**Hand-over note: welding arm for small fabrication shops**

The customer makes steel boxes and frames in small batches and can't find enough welders. They want a collaborative robot arm on a floor column, carrying a MIG torch, that one welder teaches by leading the torch by hand. It works beside people, without a fence. Other buyers will use the same arm to handle parts. We plan 4,000 a year.

What it must do:
- Reach 1300 mm and carry 12.5 kg at the tool face.
- Weld round three sides of a box without re-clamping it.
- Return to a taught point within 0.1 mm.
- Move the tool at 1 m/s or more at full reach.
- Hold itself up when the power fails.
- Keep out dust, grinding grit and splashes: IP54.

What it must fit:
- Welding tables are fixed, so the arm's base face stands 1000 mm above the floor.
- What stands on the floor stays inside a 250 mm circle and takes four M12 anchors.
- Arm, column and torch together weigh under 60 kg, for two people with a hand truck.
- Base face: four M8 on a 170 mm circle, with two 8 mm pins on the same circle, because some shops have their own stands.
- Tool face: ISO 9409-1-50-4-M6.
- Torch: 500 A, water-cooled, 45° neck, clamped on a 48 mm diameter. Its 31 mm hose pack hangs from the cell's spring balancer.
- Supply: our present control box, 48 V and 615 W at most.

Cost: 9,000 euro ex works for arm and column, without torch and control box.

Our side: we build robots, machining and assembling them ourselves. We cut no gears and wind no motors. Fitters work alone at benches with hand tools, so nothing should need a second pair of hands until the arm itself goes together.

The designer's answer:

**What 12.5 kg at 1300 mm asks of each joint**

Welding round a box means placing the wire tip and setting the torch's angle freely, so the arm needs six axes. The links are 612.7 and 571.55 mm, and the wrist adds 119.85 mm along the arm: 1304 mm from the shoulder axis.

With the tool pointing down, the payload alone loads the shoulder with 12.5 × 9.81 × 1.304 = 160 N·m and the elbow with 12.5 × 9.81 × 0.691 = 85 N·m. With the arm's own weight and the torch still fitted, I estimate 303 and 150 N·m, to be confirmed by test. Wrist 1 sees the tool face at most 167 mm away, or 20 N·m from the payload.

**One joint, three sizes**

Motors in the base with belts up the arm would keep the links light, but the belts would have to pass every turning joint. I put a motor in each joint instead. Each module is a T: output at one end, cap at the other, fixed port at the side.

Six different modules would cost too much tooling for the 9,000 euro. One size throughout fails on weight: a large module is an estimated 5 kg heavier than a small one, and three at the wrist would add about 3 × 5 × 9.81 × 1.2 = 177 N·m at the shoulder. So base and shoulder are large, the elbow medium and the wrists small.

**Gears without play**

A planetary reducer with 3 arc minutes of play would let the tool move 0.00087 × 1304 = 1.1 mm. Strain wave units avoid that, and we buy them with their crossed roller bearings. At 101:1 and 80% efficiency:

- Large: the motor's 3.6 N·m gives 291 N·m continuously. The reducer allows 281 mean and 433 peak.
- Medium: 2 N·m gives 162, against 140 and 204.
- Small: 0.8 N·m gives 65, against 39 and 54.

The motors' own peaks exceed the reducers' limits, so the drive boards limit current to 28, 19 and 5 A. At 120°/s the large motor turns at 2,020 rpm.

An encoder on the motor can't see the reducer twist. A second one, of 20 bits, reads the output through a tube in the hollow shaft. One count is 0.008 mm at full reach.

**Holding the arm with the power off**

A friction brake on every shaft would hold without play, but it is a costly bought part. I use a stamped star wheel and a spring-driven pin, which a solenoid holds clear. The star is clamped between two keyed faces, so a hard stop slips it before it breaks the reducer. In the large joint, 2 × 0.15 × 1000 N × 0.0198 m = 5.9 N·m at the motor, or 600 N·m at the joint: twice the holding load, and under the 840 N·m that the reducer bears for a moment.

The price is a drop. Six spokes let the motor turn up to 60° before the pin catches, which is 0.6° at the joint. The base lifts nothing and can live with that, and the wrists' smaller sink stays open, but shoulder and elbow move the tip on long levers and need the friction brake in spite of its cost.

**Housings, links and column**

Six housings an arm make 24,000 a year. Cutting them from solid would waste most of each block, so they are die-cast in A380 with 1° of draft, then bored in one set-up. The elbow bend's hollow is 112 mm wide behind necks only 79 mm wide inside. No steel core could be drawn out of it, so it is cast in A356 round a sand core.

The arm's links are drawn 6063 tube, 108 × 5 and 85 × 2 mm, with turned ends bonded in and cross-pinned. When the base stops hard with the upper arm upright, 600 N·m twist the upper tube, and each of its bonds carries 600 / 0.0492 / 6,800 mm² = 1.8 MPa.

The column is S235 tube, 108 × 5 mm. A 600 N·m stop at the shoulder, with the moving mass acting about a metre out, also pushes sideways with some 600 N at 1.18 m height. That makes 1.3 kN·m at the floor and 33 MPa in the tube, against a yield of 235; the welds and the anchors' pull are still to be worked out.

**Seams that one person can close**

A bolted flange needs screw heads outside the barrel or access inside it. The large and medium seams have two lips with 30° backs instead, drawn together by a split steel V clamp with two M4 screws. Fifteen face teeth carry the torque, about 0.7 kN each at 600 N·m, and one missing tooth sets the angle. The wrists are too slim for this clamp, so a spigot and eight radial M3 screws join them, one off its pitch.

A rubber band covers each seam. Where the seam turns, the band's lip rides on an acetal ring. Sponge gaskets seal the caps.

**Wires inside, welding hose outside**

At 615 W the arm draws 12.8 A. A 1.5 mm² pair and a signal lead run from board to board through 12 mm wire tubes. Rubber grips at both ends leave only the length between them to twist.

The 31 mm hose can't pass there, and a joint hollow enough for it would outgrow the wrist. It stays outside on a saddle under the balancer.

**Putting the wire on the last axis**

The 45° neck would carry the tip sideways. The bracket sets the torch back 116 mm, and the neck brings the nozzle's mouth forward 156 × sin 45° = 110 mm. The mouth ends 6 mm from wrist 3's axis, so turning that wrist hardly moves the arc. A dowel in the collar brings the tip back after a torch change. Between stem disc and bracket arm there are only screws, so that joint stays closed in service.

For hand teaching, a bought force sensor sits behind the tool flange and reads to 100 N and 10 N·m. Estimating force from motor current would bury a light push in reducer friction.

**Building and servicing**

Each module is finished on a bench: stator and shaft, seal plate, reducer and output flange from one end; brake, encoders and board from the other. Then foot, modules, tubes and tool head are joined in order, threading the wires at each seam. Each seam gets its band as it is closed. The tool board's plugs go in before its seam closes; the other plugs and the caps follow, and the bracket with the torch comes last. For service, three screws free a cap and expose the drive board; the encoders and brake lie under it.

**Check against the brief**

- Reach: met, 1304 mm.
- Payload: missed as a continuous load with the torch also fitted. 303 and 150 N·m exceed the reducers' mean 281 and 140, though not their peaks. If the 12.5 kg includes the 2.1 kg of torch and bracket, the estimates fall to about 275 and 135 with the tool pointing down. With it tilted halfway outward they reach the limits or slightly pass them, which is to be tested. For handling parts, the controller must therefore limit how much of each work cycle runs stretched out under full load, so that the mean torques stay below 281 and 140 N·m; the rest of a heavy job would have to lie nearer the column. This limit isn't in the model yet, and the customer has yet to accept it; otherwise shoulder and elbow need larger reducers.
- Three sides of a box: six axes allow it; the hose's path is to be tested.
- Repeatability: to be tested.
- Speed: met, 2.09 rad/s × 1.304 m = 2.7 m/s. At 1 m/s, lifting the full load takes about 290 W before the motors' own losses.
- Power failure: missed. Once caught, the arm stays up, because the clutches slip at 600 N·m against 303 at the shoulder and at 300 against 150 at the elbow. But with the torch pointing outward the tip can sink 35 mm before the pins catch, and any clutch slip adds to that. This can crush a hand, so before release shoulder and elbow must get spring-applied friction brakes that slip at the same torques; their room, weight and price have to be worked out. The model still has the star and pin in both joints. Wrist 1's pin still lets the tip sink about 6 mm, and the time the brakes take to close adds to that; the sink that remains must be measured before anyone works beside the arm. If it can pinch, the wrists need friction brakes too.
- IP54: to be tested.
- Work beside people: to be tested; contact forces and stopping distances must be measured.
- Leading the torch by hand: to be tested. Held level, torch and bracket already load the sensor with about 2.1 × 9.81 × 0.2 = 4 N·m of its 10.
- Base height: met, 12 + 978 + 10 = 1000 mm.
- Floor circle and anchors: met, 210 mm and four 14 mm holes.
- Mass: met, 53.2 kg; the friction brakes must add less than 6.8 kg. One kilogram more at the elbow would also load the shoulder with 9.81 × 0.613 = 6 N·m, all that 275 leaves below 281.
- Base face: met, four M8 and two 8 mm pins on 170 mm. Tool face: met, four M6 on 50 mm round a 31.5 mm bore. Torch clamp: met, 48 mm.
- Supply: 48 V met; staying under 615 W is to be tested, because the controller must slow heavy moves. The shoulder at peak torque and full speed would draw 433 × 2.09 / 0.8 = 1.1 kW.
- Fitters alone with hand tools: not shown; guides for pressing the bearings and lowering the magnetic rotor into its stator must be worked out. Gears and motors are bought.
- Cost: not costed; quotes are needed before release. Three module sizes, die-cast housings and the stamped brake serve it; the friction brakes at shoulder and elbow add to it.

Three weak spots remain. A hard blow on the torch may shear the 4 mm dowels at the ends of its stem: 78 N·m, where wrist 3's clutch slips, puts 78 / 0.0105 / 12.6 mm² = 590 MPa on each, friction aside. They must be thicker or more. The joints have no mechanical stops, so the controller must count turns and spare the hose. The force sensor's 100 N is less than the full payload's 123 N weight, so hand guiding suits the torch, not heavy parts.

design.py (build123d, millimetres) builds the pieces and their assembly, and ends with product, the parts list, where each made piece names the folder of its shop programs. Its other words: bodies: what moves as one, the first standing still; joins: how the copies of a body hold; joints: a tree, each at 0 in the pose drawn; stops: copies that meet at the end of a range; couples: gears, screws, belts and cables; springs: their two ends; cables: drawn only; order: each copy with the way it comes from, and how far; show: about six seconds of the product at work; stands: false if it is held, hung or bolted down; mounted: what a wall, door or bench holds; yearly: how many are made in a year; spec: the ratings, loads, sizes and flows of such a product; drives: what moves each axis; tools: tool points with their payload. Part 1 of 4:

FILE: design.py
"""Six-axis collaborative arm (1300 mm reach, 12.5 kg) on a column, with a MIG torch."""
import functools
import math
from collections import defaultdict
from dataclasses import dataclass, replace

from build123d import *


# Links
COLUMN_HEIGHT = 1000
SHOULDER_HEIGHT, SHOULDER_OFFSET = 180.7, 176
UPPER_ARM, ELBOW_OFFSET, FOREARM = 612.7, 137, 571.55
WRIST_1, WRIST_2, WRIST_3 = 135.15, 119.85, 116.55
POSE = {"foot": -12, "base": 192, "shoulder": 13, "elbow": -108, "wrist 1": 30, "wrist 2": 93, "wrist 3": -5}

# Fits, on the radius
PRESS, BEARING_FIT, BOND, TUBE_BOND, SLIP = 0.01, 0.006, 0.04, 0.1, 0.025
PILOT = 0.015  # what centres the reducer and the encoders
LEAD = 0.5  # lead-in chamfer
EDGE_BREAK = 0.5  # on cut edges that a hand meets
PIN_FLOAT = 0.6  # a dowel's slot is so much longer than wide
STOCK = 0.5  # left on castings for machining
DRAFT = math.tan(math.radians(1))

# Threads: pitch, clearance hole, socket head and key of ISO 4762
PITCH = {2: 0.4, 2.5: 0.45, 3: 0.5, 4: 0.7, 5: 0.8, 6: 1, 8: 1.25}
CLEAR = {2: 2.4, 3: 3.4, 4: 4.5, 5: 5.5, 6: 6.6, 8: 9}
HEAD = {2: 3.8, 3: 5.5, 4: 7, 5: 8.5, 6: 10, 8: 13}
KEY = {2: 1.5, 3: 2.5, 4: 3, 5: 4, 6: 5, 8: 6}
SUNK = 2.24  # ISO 10642 head, in diameters

# Clamped seam: two lips with 30 degree backs and face teeth, in a split V clamp
FLANK = math.tan(math.radians(30))
LIP_HEIGHT, LIP_TIP, NECK_WALL, FACE_GAP = 2.5, 1.9, 3.5, 0.1
NECK_ROOT = 1  # radius in the necks of foot and elbow bend, which flex with their flat decks
TEETH, GROOVE_DEPTH, TOOTH_HEIGHT = 16, 1.5, 1  # one is left out, which clocks the seam
CLAMP_WIDTH, CLAMP_DEPTH, CLAMP_SPLIT = 9.6, 12.5, 1.2
BAND_STRETCH = 0.01  # the rubber band is drawn as moulded: its whole section lies so much inside its fitted place
BAND_LIP, BAND_BEAD = 0.4, 0.1  # its lip is spread so far by the land that it rides on, and its bead pressed by the fixed flank
BAND_LIP_ROOT, BAND_LIP_LAP, BAND_LIP_T = 2.5, 0.7, 0.9  # the lip's root before the land, its edge on the land, and its thickness there
LAND_IN = 0.5  # the rim of a slide ring or tube end lies so far inside the barrel
CLAMP_SCREW, CLAMP_SCREW_OUT, CLAMP_SEAT, CLAMP_BORE, CLAMP_THREAD = 4, 7.2, 6, 7.5, 14

# Screwed wrist seam: a spigot in a rim, with radial screws, one of them off its pitch to clock it
SPIGOT_R, SPIGOT_END, RIM_R, RIM_END = 40.5, 3.8, 43.8, 3.5  # the rim ends 0.7 short of the slide ring that turns against it
RADIAL_ANGLES = (22, 60, 112, 157, 202, 247, 292, 337)
RADIAL_SCREW, RADIAL_LENGTH, RADIAL_DEPTH, RADIAL_SINK, RADIAL_Z = 3, 8, 7.5, 0.15, -0.4

# Joint modules: z runs from the output to the cap, x to the side port
WALL, LEDGE, SLEEVE = 3, 4, 3
RIM_SLOPE, CROWN_SLOPE = math.tan(math.radians(16)), math.tan(math.radians(4))
CAP_ROWS = ((0, 0), (0.75, 0.025), (1, 0.03), (1, 0.12), (1, 0.32))  # poles of the dome: rise and inset, as shares
CAP_WALL, BEAD, BEAD_HEIGHT, BEAD_LAP = 2.2, 1.7, 2, 2.6
GASKET, GASKET_ROOM = 2, 1.4
CAP_SEAT, CAP_WASHER = 2, 0.5
CAP_NOTCH, CAP_NOTCH_ROOT = 9, 1  # the large cap's screws sit in notches that run out through its edge; the radius in their corners
BOLTS, PORT_RIBS, PORT_RIB = 12, 8, 2.6
WIRE_HOLE, WIRE_HOLE_Z, WIRE_WALL, PORT_FLOOR = 16, 10, 4, 0.6  # from the port into the barrel
LEAD_Y, LEAD_SLOT_IN, LEAD_ROOM = 10, 2.5, 1.2  # the motor's leads, their slot inside the stator's edge, and their room in it
HARNESS_BEND, WIRE_GRIP = 7.2, 0.3  # bushes and ties are so much narrower than the leads
BUSH_R, BUSH_FLOOR, BUSH_END, BUSH_FLAT = 5.3, 4, 8, 5.3  # the wire bush hangs in the board's D hole
INSERT_LENGTH, INSERT_IN, INSERT_GRIP = 6, 8, 0.2  # the slit insert in the wire tube's output end
TIE_Y, TIE_OUT, TONGUE = -3, 4, 7  # the cable tie on the mounting plate's tongue
POST_ANGLES, SOLENOID_ANGLE, HEAD_ANGLE = (60, 180, 300), 240, 120
POST, POST_AF, POST_STUD, POST_THREAD, PILLAR_DEPTH, PILLAR_SPOT = 3, 5.5, 6, 5, 9, 10
PLATE_PIN, PLATE_PIN_LENGTH, PLATE_PIN_IN, PLATE_PIN_ANGLES = 2.5, 6, 5.5, POST_ANGLES[::2]  # dowels of the mounting plate
BEARING_WIDTH, SEAL_WIDTH, SEAL_PLATE = 7, 4, 2
RING_T, RING_PLAY, RING_SKIRT, RING_FIT, RING_KEY = 1.5, 0.3, 9, 0.1, 2  # slide ring, centred and keyed in the mouth
RING_ROOT_IN, RING_ROOT_OUT = 0.8, 0.6  # radii at the root of its skirt; the outer one lies in the mouth's chamfer
HOOK_WIDTH, HOOK_SLOT, HOOK_CATCH, HOOK_BARB = 8, 1.5, 6.5, 0.5  # its two snap hooks
PRELOAD_ROOM, PRELOAD_FREE, PRELOAD_T, SEAL_GRIP = 2, 3.8, 0.45, 0.15
WEB, STATOR_ROOM, BEARING_BOSS, BOSS_WALL = 4.5, 2, 9.8, 3.6
SNAP_T, SNAP_WIDTH, SNAP_DEPTH, SNAP_GROOVE = 1.5, 2.3, 0.5, 1.6  # snap ring SB for bores, in front of the rear bearing
SHAFT_BORE_R, TAIL_R, TAB_WAY_R, TAB_PLAY = 7.5, 10, 8.7, 0.1  # two keyways in the shaft's tail drive thrust ring and pressure washer
CLUTCH_NUT_R, CLUTCH_NUT_T, CLUTCH_LAND, CLUTCH_RELIEF = 14.5, 2, 2.5, 0.2
NOSE_R, NOSE_LENGTH, NOSE_SEAL_R, NOSE_SEAL_WIDTH = 9, 4.7, 12, 3  # the shaft's front end and its seal
CAM_KEY, CAM_KEY_LENGTH, KEY_SEAT, KEY_WAY = 3, 8, 1.8, 1.4  # DIN 6885, 3 x 3
SPLINE_SPIGOT, SPLINE_SPIGOT_OUT = 2.5, 3  # centres the circular spline in the output bearing
TUBE_R, TUBE_BORE_R, TUBE_END_R, TUBE_SEAT = 7, 6, 6.9, 4
POCKET_DEPTH, HUB_DEPTH, HUB_BORE_R, HUB_ROUND = 12.3, 17.8, 5.7, 1.2  # in the output flange
# Heights above the housing's web
STAR_Z, STAR_T, WASHER_T, TAIL_THREAD_Z, DISC_Z, DISC_PILOT_Z, SHAFT_END = 2, 1.5, 0.5, 4.5, 8.5, 9.4, 12.2
CLUTCH_Z = STAR_Z + STAR_T + WASHER_T
PLATE_Z, PLATE_T, COLLAR_Z, BOARD_Z, BOARD_T = 14, 2, 25.5, 27, 1.6
STAR_TEETH, STAR_TIP, STAR_ROOT, STAR_BORE_R = 6, 4, 11, 10.05
PIN_R, PIN_STEM_R, PIN_STEM, PIN_Z, PIN_TOP, PIN_SCREW, PIN_THREAD, PIN_STROKE = 5, 2.4, 7, 4.2, 7, 3, 5, 2.5
GUIDE_BORE_R, GUIDE_R, GUIDE_LENGTH, GUIDE_TOP = 2.5, 4, 6, 1  # the brake pin's bush
SOLENOID_R, SOLENOID_HEIGHT, SOLENOID_NOSE, SOLENOID_PITCH, SOLENOID_NUT = 6.5, 16, 8, 0.75, 2
DISC_R, DISC_BORE_R, DISC_T, HEAD_IN, HEAD_OUT, HEAD_WIDTH, HEAD_T = 19, 11.5, 2, 13, 29, 16, 3  # encoders
MOTOR_GAP, OUTPUT_GAP = 0.5, 0.3  # from each ring's track to its read head
TRACK_Z, RING_Z = PLATE_Z - HEAD_T - MOTOR_GAP, PLATE_Z + PLATE_T + HEAD_T + OUTPUT_GAP
DISC_HUB_R, DISC_PILOT_R, DISC_THREAD, DISC_PITCH, SPANNER_HOLE, SPANNER_R = 12.5, 9.15, 18, 0.5, 1.5, 10.75
STEADY_BORE_R, STEADY_R, STEADY_WIDTH, STEADY_FLANGE = 8.5, 11.5, 4, (12.25, 0.8)  # flanged bearing F6703 under the output ring
STEADY_TOP = PLATE_Z + PLATE_T + STEADY_FLANGE[1]
SET_SCREW, SET_LENGTH, SET_ANGLE = 2.5, 5, 205
HEAD_SCREWS = ((24.5, -5), (24.5, 5))
BOARD_HOLE_R, HEAD_SLOT_AT, HEAD_SLOT, NOTCH = 6.5, 34, (13.5, 6), 46
AXIS_PLUG_R, BUS_ANGLE = 9.5, 245
PEG, PEG_X = 3, -9.68  # board peg of a Micro-Fit header
SIGNAL_LENGTH, SIGNAL_HEIGHT, SIGNAL_PITCH = 7, 4.2, 1.25  # JST GH


@dataclass
class Plug:
    """A side-entry power header with its plug."""
    name: str
    series: str
    ways: int
    pitch: float
    length: float
    height: float
    hole: float = 0  # for each pin, 2.5 in from the header's back

    def __post_init__(self):
        self.width, self.pin_x = self.ways * self.pitch, 2.5 - self.length
        self.pins = [self.pitch * ((self.ways - 1) / 2 - k) for k in range(self.ways)]


XT30 = Plug("Power plug 2", "XT30, 2 ways, 15 A, 30 A peak", 2, 5, 22.5, 5.2, 1.9)
MR60 = Plug("Large motor plug", "MR60, 3 ways, 30 A, 60 A peak", 3, 6, 28, 8.5, 2.8)
MR30 = Plug("Motor plug", "MR30, 3 ways, 15 A, 30 A peak", 3, 3.5, 23, 5.2, 1.9)
MICRO_FIT = Plug("Power plug 3", "Micro-Fit 3.0, 3 ways, 8.5 A", 3, 3, 15, 5)
WIRES = (("red", 2.4, (-1, XT30.pins[0])), ("black", 2.4, (-1, XT30.pins[1])), ("white", 2.2, (1.8, 0)))  # diameter, and place in the wire tube


@dataclass(eq=False)
class Joint:
    """One size of module. All from thread on is."""
    name: str
    r: float  # barrel
    out: float  # from the port's axis to the output seam
    port: float  # from the joint's axis to the port seam
    band: float  # width of the seam band
    top: float  # crown of the cap
    thread: int  # reducer screws
    screws: tuple  # their lengths: into the housing, into the output
    frame: int  # strain wave size
    gear_r: float
    bolt_r: float
    roller_r: float
    spline_r: float
    output_r: float  # circle of the output screws
    tooth_r: float
    stack: tuple  # heights of output flange, circular spline, roller bearing and flexspline brim
    neck_r: float
    stator: tuple  # radius, bore radius, height, end winding
    hub_r: float
    bearing: tuple  # number, bore radius, outside radius
    seal: tuple  # bore radius, outside radius
    web: float  # top of the wall behind the motor
    pin_r: float  # circle of the brake pin
    post_r: float
    flat: float  # edge of the board toward the port
    cap_post: float
    grams: tuple  # stator, rotor, circular spline, flexspline, wave generator, outer ring, inner ring
    motor: tuple  # rated and peak N m, N m an ampere
    drive: tuple  # mean and peak N m of the reducer, degrees a second
    lead: tuple  # diameter and bend radius of the motor's leads
    clutch: tuple  # diameter, thickness, fitted and free height of the brake's disc spring
    plug: Plug  # of the motor

    def __post_init__(self):
        self.gap = self.band / 2 + 0.2  # half the room that a band covers
        self.mouth, self.port_r = self.gap + RING_T - self.out, self.r - 1
        self.clamped = self.frame > 17
        self.flange_top = self.stack[0] - self.out
        self.spline_top = self.flange_top + self.stack[1]
        self.brim = self.spline_top + self.stack[2]
        self.brim_top = self.brim + self.stack[3]
        self.seat = self.brim_top + SEAL_PLATE
        self.web_under = self.web - WEB
        self.stator_top = self.web_under - STATOR_ROOM
        self.iron = (self.stator_top - self.stator[2] + self.stator[3], self.stator_top - self.stator[3])
        self.cam = (self.flange_top + 2, self.spline_top + 1)
        self.recess, self.pillar = self.thread + 1, 7 if self.clamped else 6
        self.face = FACE_GAP if self.clamped else -self.gap  # of the output flange, from its seam
        self.rim = self.r + 3.5 - self.r * RIM_SLOPE  # height of the cap's seat on the axis
        self.board_top = self.web + BOARD_Z + BOARD_T
        self.post_top = self.board_top + self.cap_post
        self.lead_x, self.slot_r = self.flat + 3.2, self.stator[0] - LEAD_SLOT_IN
        self.sink = 2 if self.clamped else 0  # the rear bearing lies lower under a flanged thrust ring
        self.rear, self.friction_r = self.web - self.sink, self.clutch[0] / 2 + 1
        self.cam_r, self.key_z = self.bearing[1] + 1, (self.flange_top + self.cam[1]) / 2
        self.amps = round(self.drive[1] / (RATIO * EFFICIENCY * self.motor[2]))  # the board's current limit


RATIO, EFFICIENCY = 101, 0.8
LARGE = Joint("Large", 75, 88, SHOULDER_OFFSET - 88, 10, 83, 5, (40, 30), 32, 71, 66, 56, 55, 50, 41, (13, 16, 24, 4), 59,
              (57.5, 37, 44, 9), 29, (6805, 12.5, 18.5), (15, 18.5), 24, 45, 62, 47, 20, (1150, 270, 620, 330, 480, 900, 720),
              (3.6, 10.8, 0.19), (281, 433, 120), (2.6, 8.2), (40, 1, 1.4, 2.3), MR60)
MEDIUM = Joint("Medium", 60, 70, 72, 10, 68, 4, (35, 25), 25, 55, 51, 43, 42.5, 37.5, 31.5, (12, 13, 20.5, 3.5), 45.5,
               (42.5, 26.5, 33, 6), 21.25, (6805, 12.5, 18.5), (15, 18.5), 22, 33.5, 47, 35, 6, (520, 130, 300, 170, 230, 450, 350),
               (2, 6, 0.13), (140, 204, 180), (2.2, 6.7), (40, 1, 2.02, 2.3), MR30)
SMALL = Joint("Small", 45.5, 57.5, WRIST_2 - 57.5, 8, 54, 3, (25, 20), 17, 40, 37, 31.5, 30, 27, 21.5, (7, 9, 16, 2.5), 33.5,
              (34, 21, 24, 4), 17, (6804, 10, 16), (12, 16), 10.5, 28.5, 36.5, 26, 6, (260, 50, 90, 70, 60, 190, 160),
              (0.8, 2.4, 0.13), (39, 54, 180), (1.6, 5.2), (31.7, 1.2, 1.68, 1.9), MICRO_FIT)
LONG = replace(SMALL, port=WRIST_1 - SMALL.out)  # wrist 2 has a longer port
BEND_LEG = ELBOW_OFFSET - MEDIUM.out
BEND_WALL, BEND_DECK, BEND_FILLET = 3.5, 6, 4  # its shell, its decks and necks, and the radius inside

# Tubes: radius, wall
UPPER_TUBE, FOREARM_TUBE = (54, 5), (42.5, 2)
END_LENGTH, END_SPIGOT = 24, 22  # from the seam to the tube, and bonded inside it
TUBE_SKIM, TUBE_PIN, TUBE_PIN_LENGTH, TUBE_PIN_SINK = 0.3, 5, 10, 0.2  # the tube's ends are bored true
# Two cross pins clock each end to its tube and back the bond: their angles, seen from the near and the far seam
UPPER_PINS, FOREARM_PINS = ((90, 180), (270, 180)), ((135, 225), (45, 315))
UPPER_LENGTH = UPPER_ARM - LARGE.port - MEDIUM.port - 2 * END_LENGTH
FOREARM_LENGTH = FOREARM - BEND_LEG - SMALL.port - 2 * END_LENGTH

FOOT_R, FOOT_BOLT_R, FOOT_WALL, FOOT_SEAT = 95, 85, 5, 22
FOOT_RIBS, FOOT_RIB, FOOT_RIB_R, FOOT_RIB_DEPTH = 16, 2.5, 56.5, 50  # under the deck
FOOT_HEIGHT = SHOULDER_HEIGHT - LARGE.out
FOOT_SKIRT, FOOT_WAIST = (94.5, 20), (77, 70)
FOOT_BOLT, FOOT_HOLE, FOOT_PIN, FOOT_SLOT, FOOT_PIN_DEPTH = 8, 8.5, 8, 13, 9
RECESS_R, RECESS_ANGLE = 7.2, 40
INLET, INLET_PITCH, INLET_Z, INLET_FACE, INLET_SPOT = 16, 1.5, 12, 93.5, 20
INLET_THREAD, INLET_DEPTH, EARTH_AT, LUG_T, LUG_LENGTH = 8, 12, (63.5, 0), 1.2, 14
COLUMN_R, COLUMN_WALL = 54, 5
TOP_PLATE = (93, 10)
FLOOR_PLATE, ANCHOR_R, ANCHOR_HOLE, VENT = (105, 12), 85, 14, 40

# Tool flange to ISO 9409-1-50-4-M6; z = 0 is the tool face
TOOL_R, TOOL_SPIGOT, TOOL_BORE, TOOL_BOLT_R, TOOL_BOLT, TOOL_THREAD = 44.5, (31.5, 6.5), (15.75, 6.2), 25, 6, 10.5
TOOL_PLATE, TOOL_FLOOR, TOOL_SEAM = 14.5, (27, 34), WRIST_3 - SMALL.out
SENSOR_R, SENSOR_IN_R, SENSOR_OUT_R, SENSOR_SCREW, SENSOR_TURN = 35, 20, 30, 4, 22.5
DIAMOND_SHANK, DIAMOND_HEAD, DIAMOND_D, DIAMOND_LAND, DIAMOND_WAIST = 7, 5, 5.99, 1, 4.8  # the adapter's pin; its head is 6 g6
SENSOR_PILOT, SENSOR_PIN, SENSOR_PIN_LENGTH, SENSOR_PIN_OUT = (10, 2), 4, 10, 4  # a spigot and two dowels in the hub, two in the rim
HUB_PIN_ANGLES, RIM_PIN_ANGLES = (75, 270), (60, 300)  # they fit one way only
TOOL_BOARD_R, TOOL_POST, TOOL_HOLE_R, TOOL_NOTCH = 36, 6, 13, (6, 16)
TOOL_SLOT, TOOL_GASKET_R = 0.5, 43  # the flange floats on the sensor; a sponge ring shuts the slot from inside
SOCKET_R, SOCKET_Z, SOCKET_FACE, SOCKET_FLAT = 8.8, 39.5, 42, 20
SOCKET_WINDOW, SOCKET_SCREW, SOCKET_EARS, SOCKET_EAR_T, SOCKET_GASKET = (6.5, 14.5, 2), 2, ((0, -11.2), (0, 11.2)), 2.5, 0.5

# Torch and its bracket, below the tool face
ADAPTER_T, PILOT_T, STEM_R, STEM_END, STEM_SPIGOT_R, STEM_SCREW, STEM_HOLE = 10, 4, 14, 95, 7, 8, 22
STEM_PIN, STEM_PINS, STEM_PIN_IN, STEM_PIN_OUT = 4, [(0, 10.5)], 6, 4
COUNTERBORE = 5.2
STEM_DISC, DISC_SCREW_X = (40, 8), 26
ARM_T, ARM_WIDTH, ARM_X = 12, 36, (-82, 38)
ARM_TOP = STEM_END + STEM_DISC[1]
STRUT_T, STRUT_HEIGHT, STRUT_TOP, STRUT_FOOT, STRUT_HOLE = 16, 90, 48, 24, 17
ARM_SCREW_X, COLLAR_SCREW_X, BRACKET_SCREW = (-72, -48), (-76, -65), 5
COLLAR_TOP = ARM_TOP + ARM_T + STRUT_HEIGHT
COLLAR_R, COLLAR_T, COLLAR_TAIL, EAR_X, EAR_WIDTH, EAR_SCREW_X, SLIT = 33, 16, 24, 44, 20, 38.5, 2
TORCH_X, TORCH_R, GRIP_R = -116, 30, 24
# Dowels fix the wire tip: two at each end of the strut, and one that clocks the torch in its collar
BRACKET_PIN, ARM_PINS, COLLAR_PINS, TORCH_PIN = 3, ((-79, 5), (-41, -5)), ((-79, 5), (-61, -5)), (27, 0)
CUFF_TOP, BODY_TOP, BODY_END, NUT_T, NECK_CORNER = 87, 129, 252, 8, 322
NECK_R, NECK_BEND, NECK_ANGLE, NECK_END, NOZZLE_START, NOZZLE_END = 10.5, 60, 45, 72, 82, 156
HOLDER_THREAD, NOZZLE_THREAD, NOZZLE_GRIP, INSULATOR_T = 14, 18, 14, 2
KNURL_Z, KNURL_LENGTH, KNURL_RIBS, NOZZLE_FLATS, FLATS_Z, FLATS_LENGTH = 30, 8, 48, 23, 4, 8
BUTTON_R, BUTTON_ANGLES, COVER, COVER_ANGLE, COVER_Z = 25.2, (165, 205, 265), (8, 18, 2), 262, 194
WATER_LINE, WATER_BEND, WATER_Z, COUPLING_END, WATER_ANGLES = 4, 12, 17, 38, (150, 235)
HOSE, SADDLE_AT, SADDLE_TURN, SADDLE_R, SADDLE_ARC = 31, (-86, -287, 1981), 69, 165, 56


def cos(degrees):
    return math.cos(math.radians(degrees))


def sin(degrees):
    return math.sin(math.radians(degrees))


def polar(radius, degrees):
    return radius * cos(degrees), radius * sin(degrees)


def bolt_circle(radius, count, start=0):
    return [polar(radius, start + 360 * k / count) for k in range(count)]


def outline(points, plane=Plane.XY):
    """A sketch through corners (u, v), (u, v, chamfer) or (u, v, 0, radius)."""
    with BuildSketch(plane) as sketch:
        Polygon(*[p[:2] for p in points], align=None)
        for u, v, *edge in points:
            if any(edge):
                corner = sketch.vertices().sort_by_distance((u, v, 0))[0]
                if edge[0]:
                    chamfer(corner, edge[0])
                else:
                    fillet(corner, edge[1])
    return sketch.sketch


def turned(points):
    """A half section of corners (r, z), revolved about z."""
    with BuildPart() as body:
        revolve(outline(points, Plane.XZ), Axis.Z)
    return body.part


def ring(inside, outside, low, high, edge=0):
    return [(inside, low, edge if inside else 0), (outside, low, edge), (outside, high, edge), (inside, high, edge if inside else 0)]


UP = (Align.CENTER, Align.CENTER, Align.MIN)
DOWN = (Align.CENTER, Align.CENTER, Align.MAX)
FLIP = Rot(180, 0, 0)
ALONG_X = Rot(0, 90, 0)


def drill(places, diameter, depth):
    """Holes in the part being built, each along -z of its place."""
    with Locations(*places):
        Cylinder(diameter / 2, depth, align=DOWN, mode=Mode.SUBTRACT)


def downward(spots, z):
    return [Pos(x, y, z) for x, y in spots]


def upward(spots, z):
    return [Pos(x, y, z) * FLIP for x, y in spots]


def radial(radius, angles=RADIAL_ANGLES, z=RADIAL_Z):
    return [Rot(0, 0, angle) * Pos(radius, 0, z) * ALONG_X for angle in angles]


def dowel_slots(places, dowel, depth):
    """In the part being built, each along x of its place and deep along -z: they hold a dowel sideways only."""
    width = dowel + 2 * PILOT
    with BuildSketch(*places) as slots:
        SlotOverall(width + PIN_FLOAT, width)
    extrude(slots.sketch, -depth, mode=Mode.SUBTRACT)


def post_spots(j):
    return [polar(j.post_r, angle) for angle in POST_ANGLES]


def plate_pins(j):
    return [polar(j.post_r - PLATE_PIN_IN, angle) for angle in PLATE_PIN_ANGLES]


def port_seam(j):
    """A seam's z points out of the port, into the flange that it takes."""
    return Pos(j.port, 0, 0) * ALONG_X


# Seams

TOOTH_ANGLES = [360 * k / TEETH for k in range(1, TEETH)]


def lip(j, face=FACE_GAP):
    """From the face over the lip to the neck."""
    return [(j.neck_r + LIP_HEIGHT, face), (j.neck_r + LIP_HEIGHT, LIP_TIP), (j.neck_r, LIP_TIP + LIP_HEIGHT * FLANK)]


def spigot():
    """From the face over the spigot of a screwed seam."""
    return [(SPIGOT_R - SLIP, -SMALL.gap, LEAD)]


def vees(inside, outside):
    """The ring of V teeth about a seam."""
    base = -1
    half = (GROOVE_DEPTH - base) / FLANK
    with BuildPart() as tooth:
        extrude(outline([(-half, base), (half, base), (0, GROOVE_DEPTH)], Plane.YZ.offset(inside)), outside - inside, dir=(1, 0, 0))
    return [Rot(0, 0, angle) * tooth.part for angle in TOOTH_ANGLES]


def port_section(j):
    """The turned end of a casting: bore, tops of the teeth, lip, neck and shoulder."""
    bore = j.neck_r - NECK_WALL
    return [(bore, -j.gap), (bore, TOOTH_HEIGHT), *[(r, -z) for r, z in lip(j, -TOOTH_HEIGHT)], (j.neck_r, -j.gap)]


def deck_section(j):
    """The same with round roots, on a strip of its deck."""
    (bore, _), *face, tip, root, shoulder = port_section(j)
    return [(bore, -j.gap - 1), *face, tip, (*root, 0, NECK_ROOT), (*shoulder, 0, NECK_ROOT), (tip[0], -j.gap), (tip[0], -j.gap - 1)]


@functools.cache
def toothed_lip(j, profile=port_section):
    blank = turned(profile(j))
    with BuildPart() as body:
        add(blank)
        split(bisect_by=Plane.XY.offset(-FACE_GAP), keep=Keep.BOTTOM)
        add([blank & tooth for tooth in vees(j.neck_r - 6, j.neck_r + 4)])
    return body.part


def radial_holes(seam):
    """Countersunk holes through the rim of a screwed seam."""
    head, hole = SUNK * RADIAL_SCREW / 2, CLEAR[RADIAL_SCREW] / 2
    sink = turned([(0, 0.3), (head + 0.3, 0.3), (hole, hole - head), (hole, -4), (0, -4)])
    return [seam * place * sink for place in radial(RIM_R - RADIAL_SINK)]


def clamp_section(j):
    bore, root, half = j.neck_r + 0.5, j.neck_r + LIP_HEIGHT + 0.5, CLAMP_WIDTH / 2
    mouth, bottom = LIP_TIP + (LIP_HEIGHT - 0.5) * FLANK, LIP_TIP - 0.5 * FLANK
    outside = j.neck_r + CLAMP_DEPTH
    return [(bore, -half), (outside, -half), (outside, half), (bore, half), (bore, mouth), (root, bottom), (root, -bottom), (bore, -mouth)]


def clamp_skin(j):
    """A half disc with drafted sides and a cored slot that leads to the screw's seat."""
    outside, half, face = j.neck_r + CLAMP_DEPTH, CLAMP_WIDTH / 2, CLAMP_SPLIT / 2
    crown = half - 0.6 * j.r * DRAFT
    with BuildPart() as skin:
        extrude(outline([(face, -half), (j.r, -crown), (j.r, crown), (face, half)], Plane.YZ), j.r, both=True)
        Cylinder(outside, 2 * CLAMP_WIDTH, rotation=(0, 0, -90), mode=Mode.INTERSECT)
        slot = [(CLAMP_SEAT, -2.2), (j.r, -3.2), (j.r, 3.2), (CLAMP_SEAT, 2.2)]
        extrude(outline(slot, Plane((outside - 6, 0, 0), x_dir=(-DRAFT, 1, 0), z_dir=(1, DRAFT, 0))), CLAMP_DEPTH, dir=(1, 0, 0), mode=Mode.SUBTRACT)
    return skin.part


def clamp_room(j):
    section = clamp_section(j)
    return Rot(0, 0, -90) * turned([(0, section[3][1]), *section[3:], section[0], (0, section[0][1])])


def make_clamp(j):
    screw_x = j.neck_r + CLAMP_SCREW_OUT
    with BuildPart() as clamp:
        add(clamp_skin(j))
        add(clamp_room(j), mode=Mode.SUBTRACT)
        drill([Pos(screw_x, 0, 0) * Rot(90, 0, 0)], CLEAR[CLAMP_SCREW], CLAMP_SEAT)
        drill([Pos(screw_x, CLAMP_SEAT, 0) * Rot(90, 0, 0)], CLAMP_BORE, j.r)
        drill([Pos(-screw_x, 0, 0) * Rot(90, 0, 0)], CLAMP_SCREW, CLAMP_THREAD)
    return clamp.part


def band_section(j):
    """A bead on the fixed flank, and a sleeve lip that rides on the slide ring's rim with 0.03 N a mm; drawn in by its stretch."""
    seat, half = j.neck_r + CLAMP_DEPTH if j.clamped else RIM_R, j.band / 2
    edge, root, tip, bead = j.r - LAND_IN - BAND_LIP, j.gap - BAND_LIP_ROOT, j.gap + BAND_LIP_LAP, -j.gap - BAND_BEAD
    fitted = [(seat, 0.6 - half), (j.r - 1.45, bead), (j.r - 1.1, bead), (j.r - 0.8, -half), (j.r + 0.6, -half, 0, 0.8), (j.r + 0.6, root),
              (edge + BAND_LIP_T, tip + 0.25), (edge, tip + 0.25), (edge, tip), (edge + 0.2, root), (seat, root)]
    return [(r - BAND_STRETCH * seat, *rest) for r, *rest in fitted]


def make_band(j):
    return turned(band_section(j))


# Joint housing

def rim_plane(j, above=0):
    return Plane((0, 0, j.rim + above), x_dir=(1, 0, RIM_SLOPE), z_dir=(-RIM_SLOPE, 0, 1))


def port_neck(j):
    """The side port, lofted from its round end into the barrel: broad on the flanks, tight above and below."""
    rails = []
    for k in range(32):
        s, c = sin((k + 2) * 360 / 32), cos((k + 2) * 360 / 32)
        y, z = j.port_r * s, j.port_r * c
        reach = j.r + 1.3 if c > 0 else -j.mouth - 0.3
        foot = polar(j.r - 0.4, 90 * s * (0.86 + 0.14 * s * s))
        rails.append((Vector(j.port - j.gap, y, z), Vector(math.sqrt(j.r ** 2 - y * y) + 0.03 * j.r * s * s, y, z),
                      Vector(*foot, c * (j.port_r + (reach - j.port_r) * abs(c)) * (1 + (0.2 if c > 0 else 0.42) * s * s))))

    def loop(points):
        return Wire([Edge.make_spline(points, periodic=True, parameters=list(range(len(points) + 1)))])

    tight = 2.5 if j is LONG else 2
    rows = [loop([b + (a - b) * (1 - t) ** tight + (c - b) * t ** tight for a, b, c in rails]) for t in (0, 0.2, 0.4, 0.6, 0.8, 1)]
    back = loop([Vector(-10, 0.9 * foot.Y, 0.9 * foot.Z) for _, _, foot in rails])
    return Solid(Shell([Face(rows[0]), *Shell.make_loft(rows).faces(), *Shell.make_loft([rows[-1], back], ruled=True).faces(), Face(back)]))


def pillar_top(j):
    """The pillar opposite the port may rise above the slanted rim."""
    top = j.web + PLATE_Z + STOCK
    return Pos(-j.post_r, 0, 0) * turned([(0, top - 6), (j.pillar / 2 - 0.1, top - 6), (j.pillar / 2 - 0.2, top - 0.1), (0, top - 0.1)])


@functools.cache
def housing_skin(j):
    with BuildPart() as skin:
        with Locations((0, 0, j.mouth)):
            Cylinder(j.r, 3 * j.r, align=UP, rotation=(0, 0, 170))
        split(bisect_by=rim_plane(j), keep=Keep.BOTTOM)
        add([port_neck(j), pillar_top(j)])
    return skin.part


def barrel_seats(j):
    """Of slide ring, reducer and stator, from the mouth inward."""
    stator, ring_r, ring_top = j.stator[0] + BOND, j.r - WALL, j.mouth + RING_SKIRT + 1
    return [(ring_r + LEAD, j.mouth), (ring_r, j.mouth + LEAD), (ring_r, ring_top), (ring_r - 0.7, ring_top), (ring_r - 0.7, j.brim - 6),
            (j.gear_r + PILOT, j.brim - 4), (j.gear_r + PILOT, j.seat), (stator, j.seat, LEAD), (stator, j.iron[1]), (stator - 1, j.iron[1])]


def ring_groove(j):
    return ring(0, j.r - WALL + HOOK_BARB + 0.2, j.mouth + HOOK_CATCH, j.mouth + RING_SKIRT)


def ring_notch(j):
    """Cored in the mouth for the slide ring's key."""
    return Pos(j.r - WALL - 0.5, 0, j.mouth) * turned([(0, -STOCK), (RING_KEY + 0.1, -STOCK), (RING_KEY - 0.1, RING_KEY + 1), (0, RING_KEY + 1)])


def winding_room(j):
    """As cast: from the stator's shoulder over the web to the end of the bearing's boss."""
    boss = j.bearing[2] + BOSS_WALL
    return [(j.stator[0] - 1.2, j.web_under, 0, 1), (boss + 0.4, j.web_under, 0, 1), (boss, j.rear - BEARING_BOSS, 0, 1)]


def bearing_seat(j):
    """The rear bearing lies with its whole width between a shoulder and a snap ring, which hold it when the warm housing lets go."""
    seat, start = j.bearing[2] - BEARING_FIT, j.rear - BEARING_BOSS
    return [(seat + 0.3, start), (seat, start + 0.3), (seat, j.rear), (seat - 2, j.rear), (seat - 2, j.rear + STAR_Z)]


def snap_groove(j):
    low = j.rear - BEARING_WIDTH - SNAP_T
    return ring(0, j.bearing[2] + SNAP_DEPTH, low, low + SNAP_GROOVE)


def lead_slot(j):
    """Cored through the flat of the web, along the stator's sleeve; it passes the motor's plug with 1 mm all round."""
    width = j.plug.height + 3.5
    middle = j.slot_r - width / 2
    span, toward = math.degrees(j.plug.width / middle), math.degrees(math.asin(LEAD_Y / j.slot_r))
    with BuildPart() as slot:
        for z, draft in ((j.web_under, 0), (j.web + 1, 0.6)):
            with BuildSketch(Plane.XY.offset(z)):
                with BuildLine(mode=Mode.PRIVATE):
                    arc = CenterArc((0, 0), middle, toward - span / 2, span)
                SlotArc(arc, width + draft)
        loft()
    return slot.part


def rib(inside, outside, width, low, high):
    """A drafted rib along x, width wide at its top."""
    foot = width / 2 + (high - low) * DRAFT
    with BuildPart() as body:
        with BuildSketch(Plane.XY.offset(low)):
            with Locations(((inside + outside) / 2, 0)):
                RectangleRounded(outside - inside + 2 * foot - width, 2 * foot, foot - width / 2 + 1)
        with BuildSketch(Plane.XY.offset(high)):
            with Locations(((inside + outside) / 2, 0)):
                RectangleRounded(outside - inside, width, 1)
        loft()
    return body.part


@functools.cache
def rear_room(j):
    """The room under the cap and the pockets round the stator's sleeve, between screw ribs and three pillars."""
    floor, top = j.seat + LEDGE, j.r + 5
    wall, sleeve = j.r - WALL + 0.3, j.stator[0] + SLEEVE
    with BuildPart() as room:
        add(Rot(0, 0, 15) * turned([(0, j.rear + 1.5), (j.bearing[2] + BOSS_WALL, j.rear + 1.5), (j.bearing[2] + 5, j.web), (sleeve - 0.5, j.web, 0, 2),
                                    (sleeve - 0.5 + (j.web - floor) * DRAFT, floor, 0, 1.5), (wall - (top - floor) * DRAFT, floor, 0, 1.5), (wall, top), (0, top)]))
        screw_rib = rib(sleeve - 3, j.r + 2, min(2 * j.thread, j.thread + 4), floor - 1, j.seat + 4 * j.thread + 1)
        pillars = [Rot(0, 0, angle) * rib(j.post_r - 3.5 - (PLATE_PIN_IN if angle in PLATE_PIN_ANGLES else 0), j.r + 2, j.pillar, floor - 1, j.web + PLATE_Z + STOCK)
                   for angle in POST_ANGLES]
        add([Rot(0, 0, 30 * k) * screw_rib for k in range(BOLTS)], mode=Mode.SUBTRACT)
        add(pillars, mode=Mode.SUBTRACT)
        with Locations((*polar(j.pin_r, SOLENOID_ANGLE), j.web + GUIDE_TOP)):
            Cone(GUIDE_R + 2.8, GUIDE_R + 2.5, 3, align=DOWN, mode=Mode.SUBTRACT)
    return room.part


@functools.cache
def port_room(j):
    """The ribbed hollow of the side port, down to the barrel's wall."""
    floor, top = 0.45 * j.r - j.port, -j.gap + 2 * STOCK
    lean = (top - floor) * DRAFT * 0.7
    with BuildPart() as room:
        if j.clamped:
            bore, sleeve, wall = j.neck_r - NECK_WALL - STOCK, j.neck_r + LIP_HEIGHT + STOCK, j.port_r - WALL
            add(turned([(sleeve + lean, floor), (wall - lean, floor), (wall, top), (sleeve, top)]))
            ribs = rib(sleeve - 3, wall + 2, PORT_RIB, floor - 1, -j.gap - 1)
        else:
            bore = SPIGOT_R - STOCK
            ribs = rib(bore - 7, bore + 2, PORT_RIB, floor - 1, -j.gap + STOCK)
        add(turned([(0, floor), (bore - lean, floor), (bore, top), (0, top)]))
        add([Rot(0, 0, 360 * (k + 0.5) / PORT_RIBS) * ribs for k in range(PORT_RIBS)], mode=Mode.SUBTRACT)
        with Locations(port_seam(j).inverse()):
            Cylinder(j.r - PORT_FLOOR, 3 * j.r, rotation=(0, 0, 180), mode=Mode.SUBTRACT)
    return port_seam(j) * room.part


def rim_section():
    """The rim of a screwed seam."""
    return [(SPIGOT_R, -SMALL.gap), (RIM_R, -SMALL.gap), (RIM_R, RIM_END), (SPIGOT_R, RIM_END, LEAD)]


def bolt_depth(j):
    """Of the reducer's screw holes in the housing."""
    return j.screws[0] - (j.seat - j.spline_top - 1) + 5 * PITCH[j.thread]


def make_housing(j):
    with BuildPart() as housing:
        add(housing_skin(j))
        add(port_seam(j) * (toothed_lip(j) if j.clamped else turned(rim_section())))
        add([rear_room(j), port_room(j)], mode=Mode.SUBTRACT)
        add(turned([(0, j.mouth), *barrel_seats(j), *winding_room(j), *bearing_seat(j), (0, j.rear + STAR_Z)]), mode=Mode.SUBTRACT)
        add([turned(snap_groove(j)), turned(ring_groove(j)), ring_notch(j), lead_slot(j)], mode=Mode.SUBTRACT)
        drill(upward(bolt_circle(j.bolt_r, BOLTS), j.seat), j.thread, bolt_depth(j))
        drill(upward(post_spots(j), j.web + PLATE_Z), PILLAR_SPOT, j.r)
        drill(upward(plate_pins(j), j.web + PLATE_Z), PILLAR_SPOT, j.r)
        drill(downward(plate_pins(j), j.web + PLATE_Z), PLATE_PIN - 2 * PRESS, PLATE_PIN_LENGTH - PLATE_T + LEAD)
        drill(downward(post_spots(j), j.web + PLATE_Z), POST, PILLAR_DEPTH)
        drill(downward([polar(j.pin_r, SOLENOID_ANGLE)], j.web + GUIDE_TOP), 2 * (GUIDE_R - PRESS), GUIDE_TOP + WEB + 2)
        drill([Pos(j.r + 1, 0, WIRE_HOLE_Z) * ALONG_X], WIRE_HOLE, 2 * WALL + 1)
        if not j.clamped:
            drill([port_seam(j)], 2 * SPIGOT_R, j.gap)
            add(radial_holes(port_seam(j)), mode=Mode.SUBTRACT)
    return housing.part


# Cap

def cap_dome(j, wall=0.0):
    """Four quarters that rise from the slanted rim to the flat crown; with a wall, the room inside."""
    base = j.rim + GASKET_ROOM + 0.9

    def pole(rise, inset, angle, reach):
        x, y = polar((j.r * (1 - inset) - wall) * reach, angle)
        return x, y, base + (j.top - base) * rise - wall + x * (RIM_SLOPE + (CROWN_SLOPE - RIM_SLOPE) * rise)

    quarter = ((0, 1), (45, math.sqrt(2)), (90, 1))
    sides = [Face.make_bezier_surface([[pole(*row, start + angle, reach) for angle, reach in quarter] for row in CAP_ROWS],
                                      [[1 / reach for _, reach in quarter]] * len(CAP_ROWS)) for start in range(-15, 345, 90)]
    rims = [edge for side in sides for edge in side.edges() if (edge @ 0 - edge @ 1).length > 0.8 * j.r]
    ends = [Face(Wire([edge for edge in rims if (edge.length > 1.25 * j.r) == low])) for low in (True, False)]
    return Solid(Shell([*sides, *ends]))


def rim_slab(j, low, high):
    """A slice that lies parallel to the rim; low and high: (radius, height above the rim)."""
    return Solid.make_loft([Wire([Edge.make_ellipse(r * math.hypot(1, RIM_SLOPE), r, rim_plane(j, above))]) for r, above in (low, high)], ruled=True)


def cap_notches(j, width, floor, root):
    """From each screw out through the crown's edge, with draft."""
    with BuildPart() as notch:
        for z, draft in ((floor, 0), (floor + 20, 1)):
            with BuildSketch(Plane.XY.offset(z)):
                SlotCenterPoint((j.r, 0), (j.post_r, 0), width + draft)
        loft()
        fillet(notch.faces().sort_by()[0].edges(), root)
    return [Rot(0, 0, angle) * notch.part for angle in POST_ANGLES]


@functools.cache
def cap_skin(j):
    seat = j.post_top + CAP_SEAT
    dimple = turned([(0, j.post_top), (CLEAR[POST] / 2, j.post_top), (CLEAR[POST] / 2, seat), (3.2, seat), (3.6, seat + 20), (0, seat + 20)])
    with BuildPart() as skin:
        add(rim_slab(j, (j.r + BEAD, GASKET_ROOM - BEAD_LAP), (j.r + BEAD - 0.15, GASKET_ROOM + BEAD_HEIGHT)))
        add(cap_dome(j))
        with Locations(*post_spots(j)):
            add(dimple, mode=Mode.SUBTRACT)
        if j is LARGE:
            add(cap_notches(j, CAP_NOTCH, seat, CAP_NOTCH_ROOT), mode=Mode.SUBTRACT)
    return skin.part


@functools.cache
def cap_room(j):
    boss = turned([(0, j.post_top), (4.8, j.post_top), (5.2, j.post_top + 22), (0, j.post_top + 22)])
    with BuildPart() as room:
        add(cap_dome(j, CAP_WALL))
        if j is LARGE:
            dome, walls = room.part, cap_notches(j, CAP_NOTCH + 2 * CAP_SEAT, j.post_top, CAP_NOTCH_ROOT + CAP_SEAT)
            add(walls, mode=Mode.SUBTRACT)
            fillet(new_edges(dome, *walls, combined=room.part), CAP_NOTCH_ROOT)
        else:
            add([Pos(*spot) * boss for spot in post_spots(j)], mode=Mode.SUBTRACT)
        add(rim_slab(j, (j.r + 0.35, -3), (j.r + 0.25, GASKET_ROOM)))
    return room.part


def make_cap(j):
    with BuildPart() as cap:
        add(cap_skin(j))
        add(cap_room(j), mode=Mode.SUBTRACT)
    return cap.part


def make_gasket(j):
    stretch = math.hypot(1, RIM_SLOPE)
    with BuildPart() as gasket:
        with BuildSketch():
            Ellipse(j.r * stretch - 0.1, j.r)
            Ellipse(j.r * stretch - 3.3, j.r - 3.2, mode=Mode.SUBTRACT)
        extrude(amount=GASKET)
    return gasket.part


# Inside the joints

def flange_section(j):
    """The output flange, from its seam: it centres on the circular spline and carries the floating front bearing, the shaft's front seal and the wire tube.
    The wires leave by a rounded mouth that is narrower than the tube."""
    top, bearing, floor = j.stack[0], j.bearing[2] + BEARING_FIT, j.face + j.recess
    recess_r, shoulder, pocket = j.output_r + HEAD[j.thread] / 2 + 0.5, top - BEARING_WIDTH - PRELOAD_ROOM, top - POCKET_DEPTH
    edge = lip(j) if j.clamped else [*spigot(), (SPIGOT_R - SLIP, SPIGOT_END, 0.3), (j.neck_r, SPIGOT_END)]
    return [(HUB_BORE_R, top - HUB_DEPTH, 0, HUB_ROUND), (bearing + 3, top - HUB_DEPTH, 2), (bearing + 3, floor), (recess_r, floor), (recess_r, j.face), *edge,
            (j.neck_r, top + 2, LEAD), (j.spline_r + PILOT, top + 2, LEAD), (j.spline_r + PILOT, top), (bearing, top, LEAD), (bearing, shoulder),
            (NOSE_SEAL_R, shoulder, 0.3), (NOSE_SEAL_R, pocket), (TUBE_END_R, pocket, 0.3), (TUBE_END_R, pocket - TUBE_SEAT), (HUB_BORE_R, pocket - TUBE_SEAT)]


def make_output_flange(j):
    with BuildPart() as flange:
        revolve(outline(flange_section(j), Plane.XZ), Axis.Z)
        drill(downward(bolt_circle(j.output_r, BOLTS), j.stack[0]), CLEAR[j.thread], j.stack[0] - j.face)
        if j.clamped:
            add(vees(j.output_r, j.r), mode=Mode.SUBTRACT)
        else:
            drill(radial(SPIGOT_R), RADIAL_SCREW, RADIAL_DEPTH)
    return flange.part


def shaft_section(j, stock=0.0):
    """Seal nose, front journal, cam seat, seal land, collar, knurled hub seat, rear journal, tail with the clutch nut's thread, and pilot and thread of the encoder hub; stock is left for grinding."""
    nose, journal, cam, land = NOSE_R + stock, j.bearing[1] + BEARING_FIT + stock, j.cam_r - BEARING_FIT + stock, j.seal[0] + stock
    start, hub, collar, flange, tail = j.flange_top - BEARING_WIDTH, j.bearing[1] + 1.5 + PRESS, j.iron[0] - 1.5, j.seal[0] + 1.5, TAIL_R - SLIP
    step = [(journal, j.rear - 0.2, 0.3 + stock)] if j.clamped else [(journal, j.rear - LEAD)]
    return [(SHAFT_BORE_R, start - NOSE_LENGTH), (nose, start - NOSE_LENGTH, LEAD + stock), (nose, start), (journal, start, LEAD + stock), (journal, j.flange_top),
            (cam, j.flange_top, 0.3 + stock), (cam, j.cam[1]), (land, j.cam[1], LEAD + stock), (land, collar - 2), (flange, collar - 2), (flange, collar),
            (hub, collar), (hub, j.rear - BEARING_WIDTH, LEAD), (journal, j.rear - BEARING_WIDTH), *step, (tail, j.rear - 0.2),
            (tail, j.web + DISC_Z, 0.25), (DISC_PILOT_R - PILOT, j.web + DISC_Z),
            (DISC_PILOT_R - PILOT, j.web + DISC_PILOT_Z), (DISC_THREAD / 2, j.web + DISC_PILOT_Z + LEAD), (DISC_THREAD / 2, j.web + SHAFT_END, 0.3), (SHAFT_BORE_R, j.web + SHAFT_END)]


def key_seat(j):
    return Pos(j.cam_r - KEY_SEAT, 0, j.key_z) * ALONG_X


def make_shaft(j):
    with BuildPart() as shaft:
        add(Rot(0, 0, 180) * turned(shaft_section(j)))
        with BuildSketch(key_seat(j)):
            SlotOverall(CAM_KEY_LENGTH, CAM_KEY)
        extrude(amount=CAM_KEY, mode=Mode.SUBTRACT)
        with BuildSketch(*radial(TAB_WAY_R, (0, 180), j.web + SHAFT_END)):
            SlotCenterToCenter(2 * (SHAFT_END + j.sink), CAM_KEY)
        extrude(amount=TAIL_R, mode=Mode.SUBTRACT)
    return shaft.part


def hub_section(j):
    bore, (low, high) = j.bearing[1] + 1.5, j.iron
    return [(bore, low - 1.5, 0.3), (j.hub_r + 1.5, low - 1.5), (j.hub_r + 1.5, low), (j.hub_r - BOND, low), (j.hub_r - BOND, high, LEAD), (bore, high, 0.3)]


def make_rotor_hub(j):
    return turned(hub_section(j))


def wire_tube_section(j):
    start, step, end = j.flange_top - POCKET_DEPTH - TUBE_SEAT, j.web + SHAFT_END - 1, j.web + COLLAR_Z - 0.3
    return [(TUBE_BORE_R, start), (TUBE_END_R - BOND, start, 0.3), (TUBE_END_R - BOND, start + TUBE_SEAT + 1), (TUBE_R, start + TUBE_SEAT + 2),
            (TUBE_R, step - 1), (TUBE_END_R - PILOT, step), (TUBE_END_R - PILOT, end, 0.3), (TUBE_BORE_R, end, 0.3)]


def make_wire_tube(j):
    return turned(wire_tube_section(j))


def motor_hub_section():
    """Screws onto the shaft's end, over a pilot; the disc is bonded under its flange."""
    seat, thread = DISC_BORE_R - BOND, DISC_THREAD / 2
    return [(DISC_PILOT_R, DISC_Z, 0.2), (seat, DISC_Z, 0.3), (seat, TRACK_Z), (DISC_HUB_R, TRACK_Z), (DISC_HUB_R, SHAFT_END), (thread, SHAFT_END),
            (thread, DISC_PILOT_Z + 1), (DISC_PILOT_R, DISC_PILOT_Z + 0.75)]


def make_motor_encoder_hub():
    with BuildPart() as hub:
        revolve(outline(motor_hub_section(), Plane.XZ), Axis.Z)
        drill(downward(bolt_circle(SPANNER_R, 2, 90), SHAFT_END), SPANNER_HOLE, SPANNER_HOLE)
    return hub.part


def output_hub_section():
    """Runs in a ball bearing in the mounting plate, which sets the air gap; the ring is bonded under its collar, and a set screw ties it to the wire tube."""
    journal, seat, start = STEADY_BORE_R + BEARING_FIT, DISC_BORE_R - BOND, STEADY_TOP - STEADY_WIDTH
    return [(TUBE_END_R, start, LEAD), (journal, start, 0.3), (journal, STEADY_TOP), (journal + 0.9, STEADY_TOP), (journal + 0.9, STEADY_TOP + 0.7),
            (seat, STEADY_TOP + 0.7, LEAD), (seat, RING_Z + DISC_T), (DISC_HUB_R, RING_Z + DISC_T), (DISC_HUB_R, COLLAR_Z), (TUBE_END_R, COLLAR_Z)]


def set_screw_place(radius):
    return radial(radius, [SET_ANGLE], (RING_Z + DISC_T + COLLAR_Z) / 2)


def make_output_encoder_hub():
    with BuildPart() as hub:
        revolve(outline(output_hub_section(), Plane.XZ), Axis.Z)
        drill(set_screw_place(DISC_HUB_R), SET_SCREW, DISC_HUB_R - TUBE_BORE_R)
    return hub.part


def keyed_bore():
    """Fits the shaft's tail, with a tab in each keyway."""
    with BuildSketch() as bore:
        Circle(STAR_BORE_R)
        with PolarLocations(TAB_WAY_R + TAB_PLAY, 2):
            RectangleRounded(CAM_KEY, CAM_KEY - 2 * TAB_PLAY, 0.25, align=(Align.MIN, Align.CENTER), mode=Mode.SUBTRACT)
    return bore.sketch


def thrust_ring_section(j):
    """From the rear bearing's inner ring to the star wheel, which slips on it. The large and medium ones carry the star on a land right under the spring's rim."""
    foot, top, land = j.bearing[1] + 1.8, j.sink + STAR_Z, j.friction_r - CLUTCH_LAND
    if not j.clamped:
        return ring(0, foot, 0, top)
    return [(0, 0), (foot, 0), (foot, j.sink, 0, LEAD), (j.friction_r, j.sink), (j.friction_r, top), (land, top), (land - CLUTCH_RELIEF, top - CLUTCH_RELIEF), (0, top - CLUTCH_RELIEF)]


def make_thrust_ring(j):
    with BuildPart() as thrust:
        revolve(outline(thrust_ring_section(j), Plane.XZ), Axis.Z)
        extrude(keyed_bore(), j.sink + STAR_Z, mode=Mode.SUBTRACT)
    return thrust.part

def make_pressure_washer(j):
    """Turns with the shaft, so that the star slips on it and not on the spring or the nut."""
    with BuildPart() as washer:
        Cylinder(j.friction_r, WASHER_T, align=UP)
        extrude(keyed_bore(), WASHER_T, mode=Mode.SUBTRACT)
    return washer.part


NUT_HOLES = downward(bolt_circle((TAIL_R + CLUTCH_NUT_R) / 2, 2, 90), CLUTCH_NUT_T)


def clutch_nut_section(bore=TAIL_R):
    return [(bore, 0), (CLUTCH_NUT_R, 0, 0.3), (CLUTCH_NUT_R, CLUTCH_NUT_T), (bore, CLUTCH_NUT_T)]


def make_clutch_nut():
    """A ring nut M20 x 0.5 for a pin spanner: it sets the slip torque."""
    with BuildPart() as nut:
        revolve(outline(clutch_nut_section(), Plane.XZ), Axis.Z)
        drill(NUT_HOLES, SPANNER_HOLE, CLUTCH_NUT_T)
    return nut.part


def seal_plate_section(j):
    (land, seal), low = j.seal, j.brim_top - SEAL_WIDTH
    return [(seal, low, LEAD), (seal + 2.5, low, LEAD), (seal + 2.5, j.brim_top), (j.gear_r - SLIP, j.brim_top), (j.gear_r - SLIP, j.seat, LEAD),
            (land + 1, j.seat), (land + 1, j.brim_top), (seal, j.brim_top)]


def make_seal_plate(j):
    with BuildPart() as plate:
        revolve(outline(seal_plate_section(j), Plane.XZ), Axis.Z)
        drill(downward(bolt_circle(j.bolt_r, BOLTS), j.seat), CLEAR[j.thread], SEAL_PLATE)
    return plate.part


def slide_ring_section(j):
    """Lies on the housing's mouth, and its rim is the land of the band's lip."""
    inside, land, skirt = j.neck_r + RING_PLAY, j.r - LAND_IN, j.r - WALL - RING_FIT
    return [(inside, -RING_T), (land, -RING_T, 0.2), (land, 0), (skirt, 0, 0, RING_ROOT_OUT), (skirt, RING_SKIRT, 0.4),
            (skirt - RING_T + 0.15, RING_SKIRT), (skirt - RING_T, 0, 0, RING_ROOT_IN), (inside, 0)]


def make_slide_ring(j):
    """Its hooks click in under about 70 N, bent by 2.6%, and their ramps let go at 125 N for service."""
    skirt, barb = j.r - WALL - RING_FIT, j.r - WALL + HOOK_BARB
    with BuildPart() as slide:
        add(turned([(skirt - 0.6, HOOK_CATCH - 0.4), (barb, HOOK_CATCH + 0.4), (barb, HOOK_CATCH + 0.7), (skirt - 0.6, RING_SKIRT - 0.1)]))
        Box(HOOK_WIDTH, 2 * j.r, RING_SKIRT, align=UP, mode=Mode.INTERSECT)
        add(Rot(0, 0, 45) * turned(slide_ring_section(j)))
        with GridLocations(HOOK_WIDTH + HOOK_SLOT, 0, 2, 1):
            Box(HOOK_SLOT, 2 * j.r, RING_SKIRT, align=UP, mode=Mode.SUBTRACT)
        with Locations((j.r - WALL - 0.5, 0)):
            Cone(RING_KEY - 0.2, RING_KEY - 0.3, RING_KEY, align=UP)
    return slide.part


def make_star_wheel(j):
    """A small hub with tapered spokes: light, and springy when the pin stops it."""
    hub, tip = j.clutch[0] / 2 + 1.2, j.pin_r - PIN_STEM_R - 0.6
    spoke = outline([(hub - 3, -STAR_ROOT / 2), (tip, -STAR_TIP / 2, 0, 1), (tip, STAR_TIP / 2, 0, 1), (hub - 3, STAR_ROOT / 2)])
    with BuildPart() as star:
        with BuildSketch() as blank:
            Circle(hub)
            with PolarLocations(0, STAR_TEETH, 30):
                add(spoke)
            fillet([v for v in blank.vertices() if abs(math.hypot(v.X, v.Y) - hub) < 0.01 and abs(v.Y) > 1], 2)
            Circle(STAR_BORE_R, mode=Mode.SUBTRACT)
        extrude(amount=STAR_T)
    return star.part


def brake_pin_section():
    """A stem that slides in a steel bush in the housing's web, a collar that drops between the star's spokes, and a thread for the plunger."""
    top = PIN_TOP - PIN_Z
    return [(0, -PIN_STEM), (PIN_STEM_R, -PIN_STEM, 0.3), (PIN_STEM_R, 0, 0, LEAD), (PIN_R, 0, 0.3), (PIN_R, top, 0.3), (PIN_SCREW / 2, top),
            (PIN_SCREW / 2, top + PIN_THREAD, 0.3), (0, top + PIN_THREAD)]


def make_brake_pin():
    return turned(brake_pin_section())


def head_spots():
    return [tuple((Rot(0, 0, HEAD_ANGLE) * Pos(x, y)).position)[:2] for x, y in HEAD_SCREWS]


def mounting_plate_blank(j):
    with BuildSketch() as blank:
        Circle(DISC_R + 1)
        for angle, reach, width in (*[(a, j.post_r, PILLAR_SPOT - 1) for a in POST_ANGLES], (SOLENOID_ANGLE, j.pin_r, 16), (HEAD_ANGLE, 22, 20)):
            SlotCenterPoint(polar(reach / 2, angle), polar(reach, angle), width)
        with Locations((0, TIE_Y)):
            RectangleRounded(j.r - HARNESS_BEND - TIE_OUT, TONGUE, 1, align=(Align.MIN, Align.CENTER))
        fillet([v for v in blank.vertices() if abs(math.hypot(v.X, v.Y) - DISC_R - 1) < 0.01], 2)
    return blank.sketch


def make_mounting_plate(j):
    """Two dowels, in a hole and in a slot that points at it, keep the solenoid within 0.1 of the brake bush's axis; pin and plunger allow 0.15."""
    slot, hole = downward(plate_pins(j), PLATE_T)
    with BuildPart() as plate:
        extrude(mounting_plate_blank(j), PLATE_T)
        drill(downward(post_spots(j), PLATE_T), CLEAR[POST], PLATE_T)
        drill(downward(head_spots(), PLATE_T), CLEAR[2], PLATE_T)
        drill(downward([polar(j.pin_r, SOLENOID_ANGLE)], PLATE_T), SOLENOID_NOSE + 2 * PILOT, PLATE_T)
        drill([hole], PLATE_PIN + 2 * PILOT, PLATE_T)
        dowel_slots([slot * Rot(0, 0, 90)], PLATE_PIN, PLATE_T)
        drill([Pos(0, 0, PLATE_T)], 2 * (STEADY_R - BEARING_FIT), PLATE_T)
    return plate.part


def plug_holes(plug, mouth):
    if plug.hole:
        drill([mouth * Pos(plug.pin_x, y) for y in plug.pins], plug.hole, BOARD_T)
    else:
        drill([mouth * Pos(PEG_X, 0)], PEG, BOARD_T)


def d_hole():
    """Passes the harness plugs, and keeps the wire bush from turning."""
    with BuildSketch() as hole:
        Circle(BOARD_HOLE_R)
        split(bisect_by=Plane.YZ.offset(BUSH_FLAT), keep=Keep.BOTTOM)
    return hole.sketch


def wire_holes(top, depth):
    """In the part being built: they grip the three leads."""
    for _, d, spot in WIRES:
        drill(downward([spot], top), d - WIRE_GRIP, depth)


def wire_bush_skin():
    with BuildPart() as skin:
        add(turned([(0, -BUSH_END), (BUSH_R, -BUSH_END, LEAD), (BUSH_R, -0.8), (BOARD_HOLE_R + 0.6, -0.8, LEAD), (BOARD_HOLE_R + 0.6, 0), (0, 0)]))
        extrude(d_hole(), BOARD_T)
        add(turned(ring(0, BOARD_HOLE_R + 1, BOARD_T, BOARD_T + 0.8)))
    return skin.part


def make_wire_bush():
    """A cup in which the leads bend; its floor grips them inside the mouth of the turning wire tube."""
    top, bore = BOARD_T + 0.8, BUSH_R - 1.1
    with BuildPart() as bush:
        add(wire_bush_skin())
        for x, z, radius in ((0, -BUSH_FLOOR, bore - 0.1), (0, -0.8, bore), (-0.7, top, bore + 0.7)):
            with BuildSketch(Plane.XY.offset(z)):
                with Locations((x, 0)):
                    Circle(radius)
        loft(ruled=True, mode=Mode.SUBTRACT)
        wire_holes(0, BUSH_END)
    return bush.part


def make_drive_board(j):
    with BuildPart() as board:
        with BuildSketch():
            Circle(j.r - 4.5)
            with Locations((j.flat, 0)):
                Rectangle(j.r, NOTCH, align=(Align.MIN, Align.CENTER), mode=Mode.SUBTRACT)
            with Locations(polar(HEAD_SLOT_AT, HEAD_ANGLE)):
                SlotOverall(*HEAD_SLOT, rotation=HEAD_ANGLE + 90, mode=Mode.SUBTRACT)
        extrude(amount=BOARD_T)
        fillet(board.edges().filter_by(Axis.Z).filter_by(lambda edge: edge.center().X > j.flat - 1), 2)
        drill(downward(post_spots(j), BOARD_T), 3.2, BOARD_T)
        extrude(d_hole(), BOARD_T, mode=Mode.SUBTRACT)
        drill(downward([polar(j.pin_r, SOLENOID_ANGLE)], BOARD_T), 2 * SOLENOID_R + 2, BOARD_T)
        for name, plug in (("port", XT30), ("axis", XT30), ("motor", j.plug)):
            plug_holes(plug, Pos(0, 0, BOARD_T) * plug_places(j)[name])
    return board.part


def toward_axis(angle):
    return Rot(0, 0, angle + 180) * Pos(-AXIS_PLUG_R, 0)
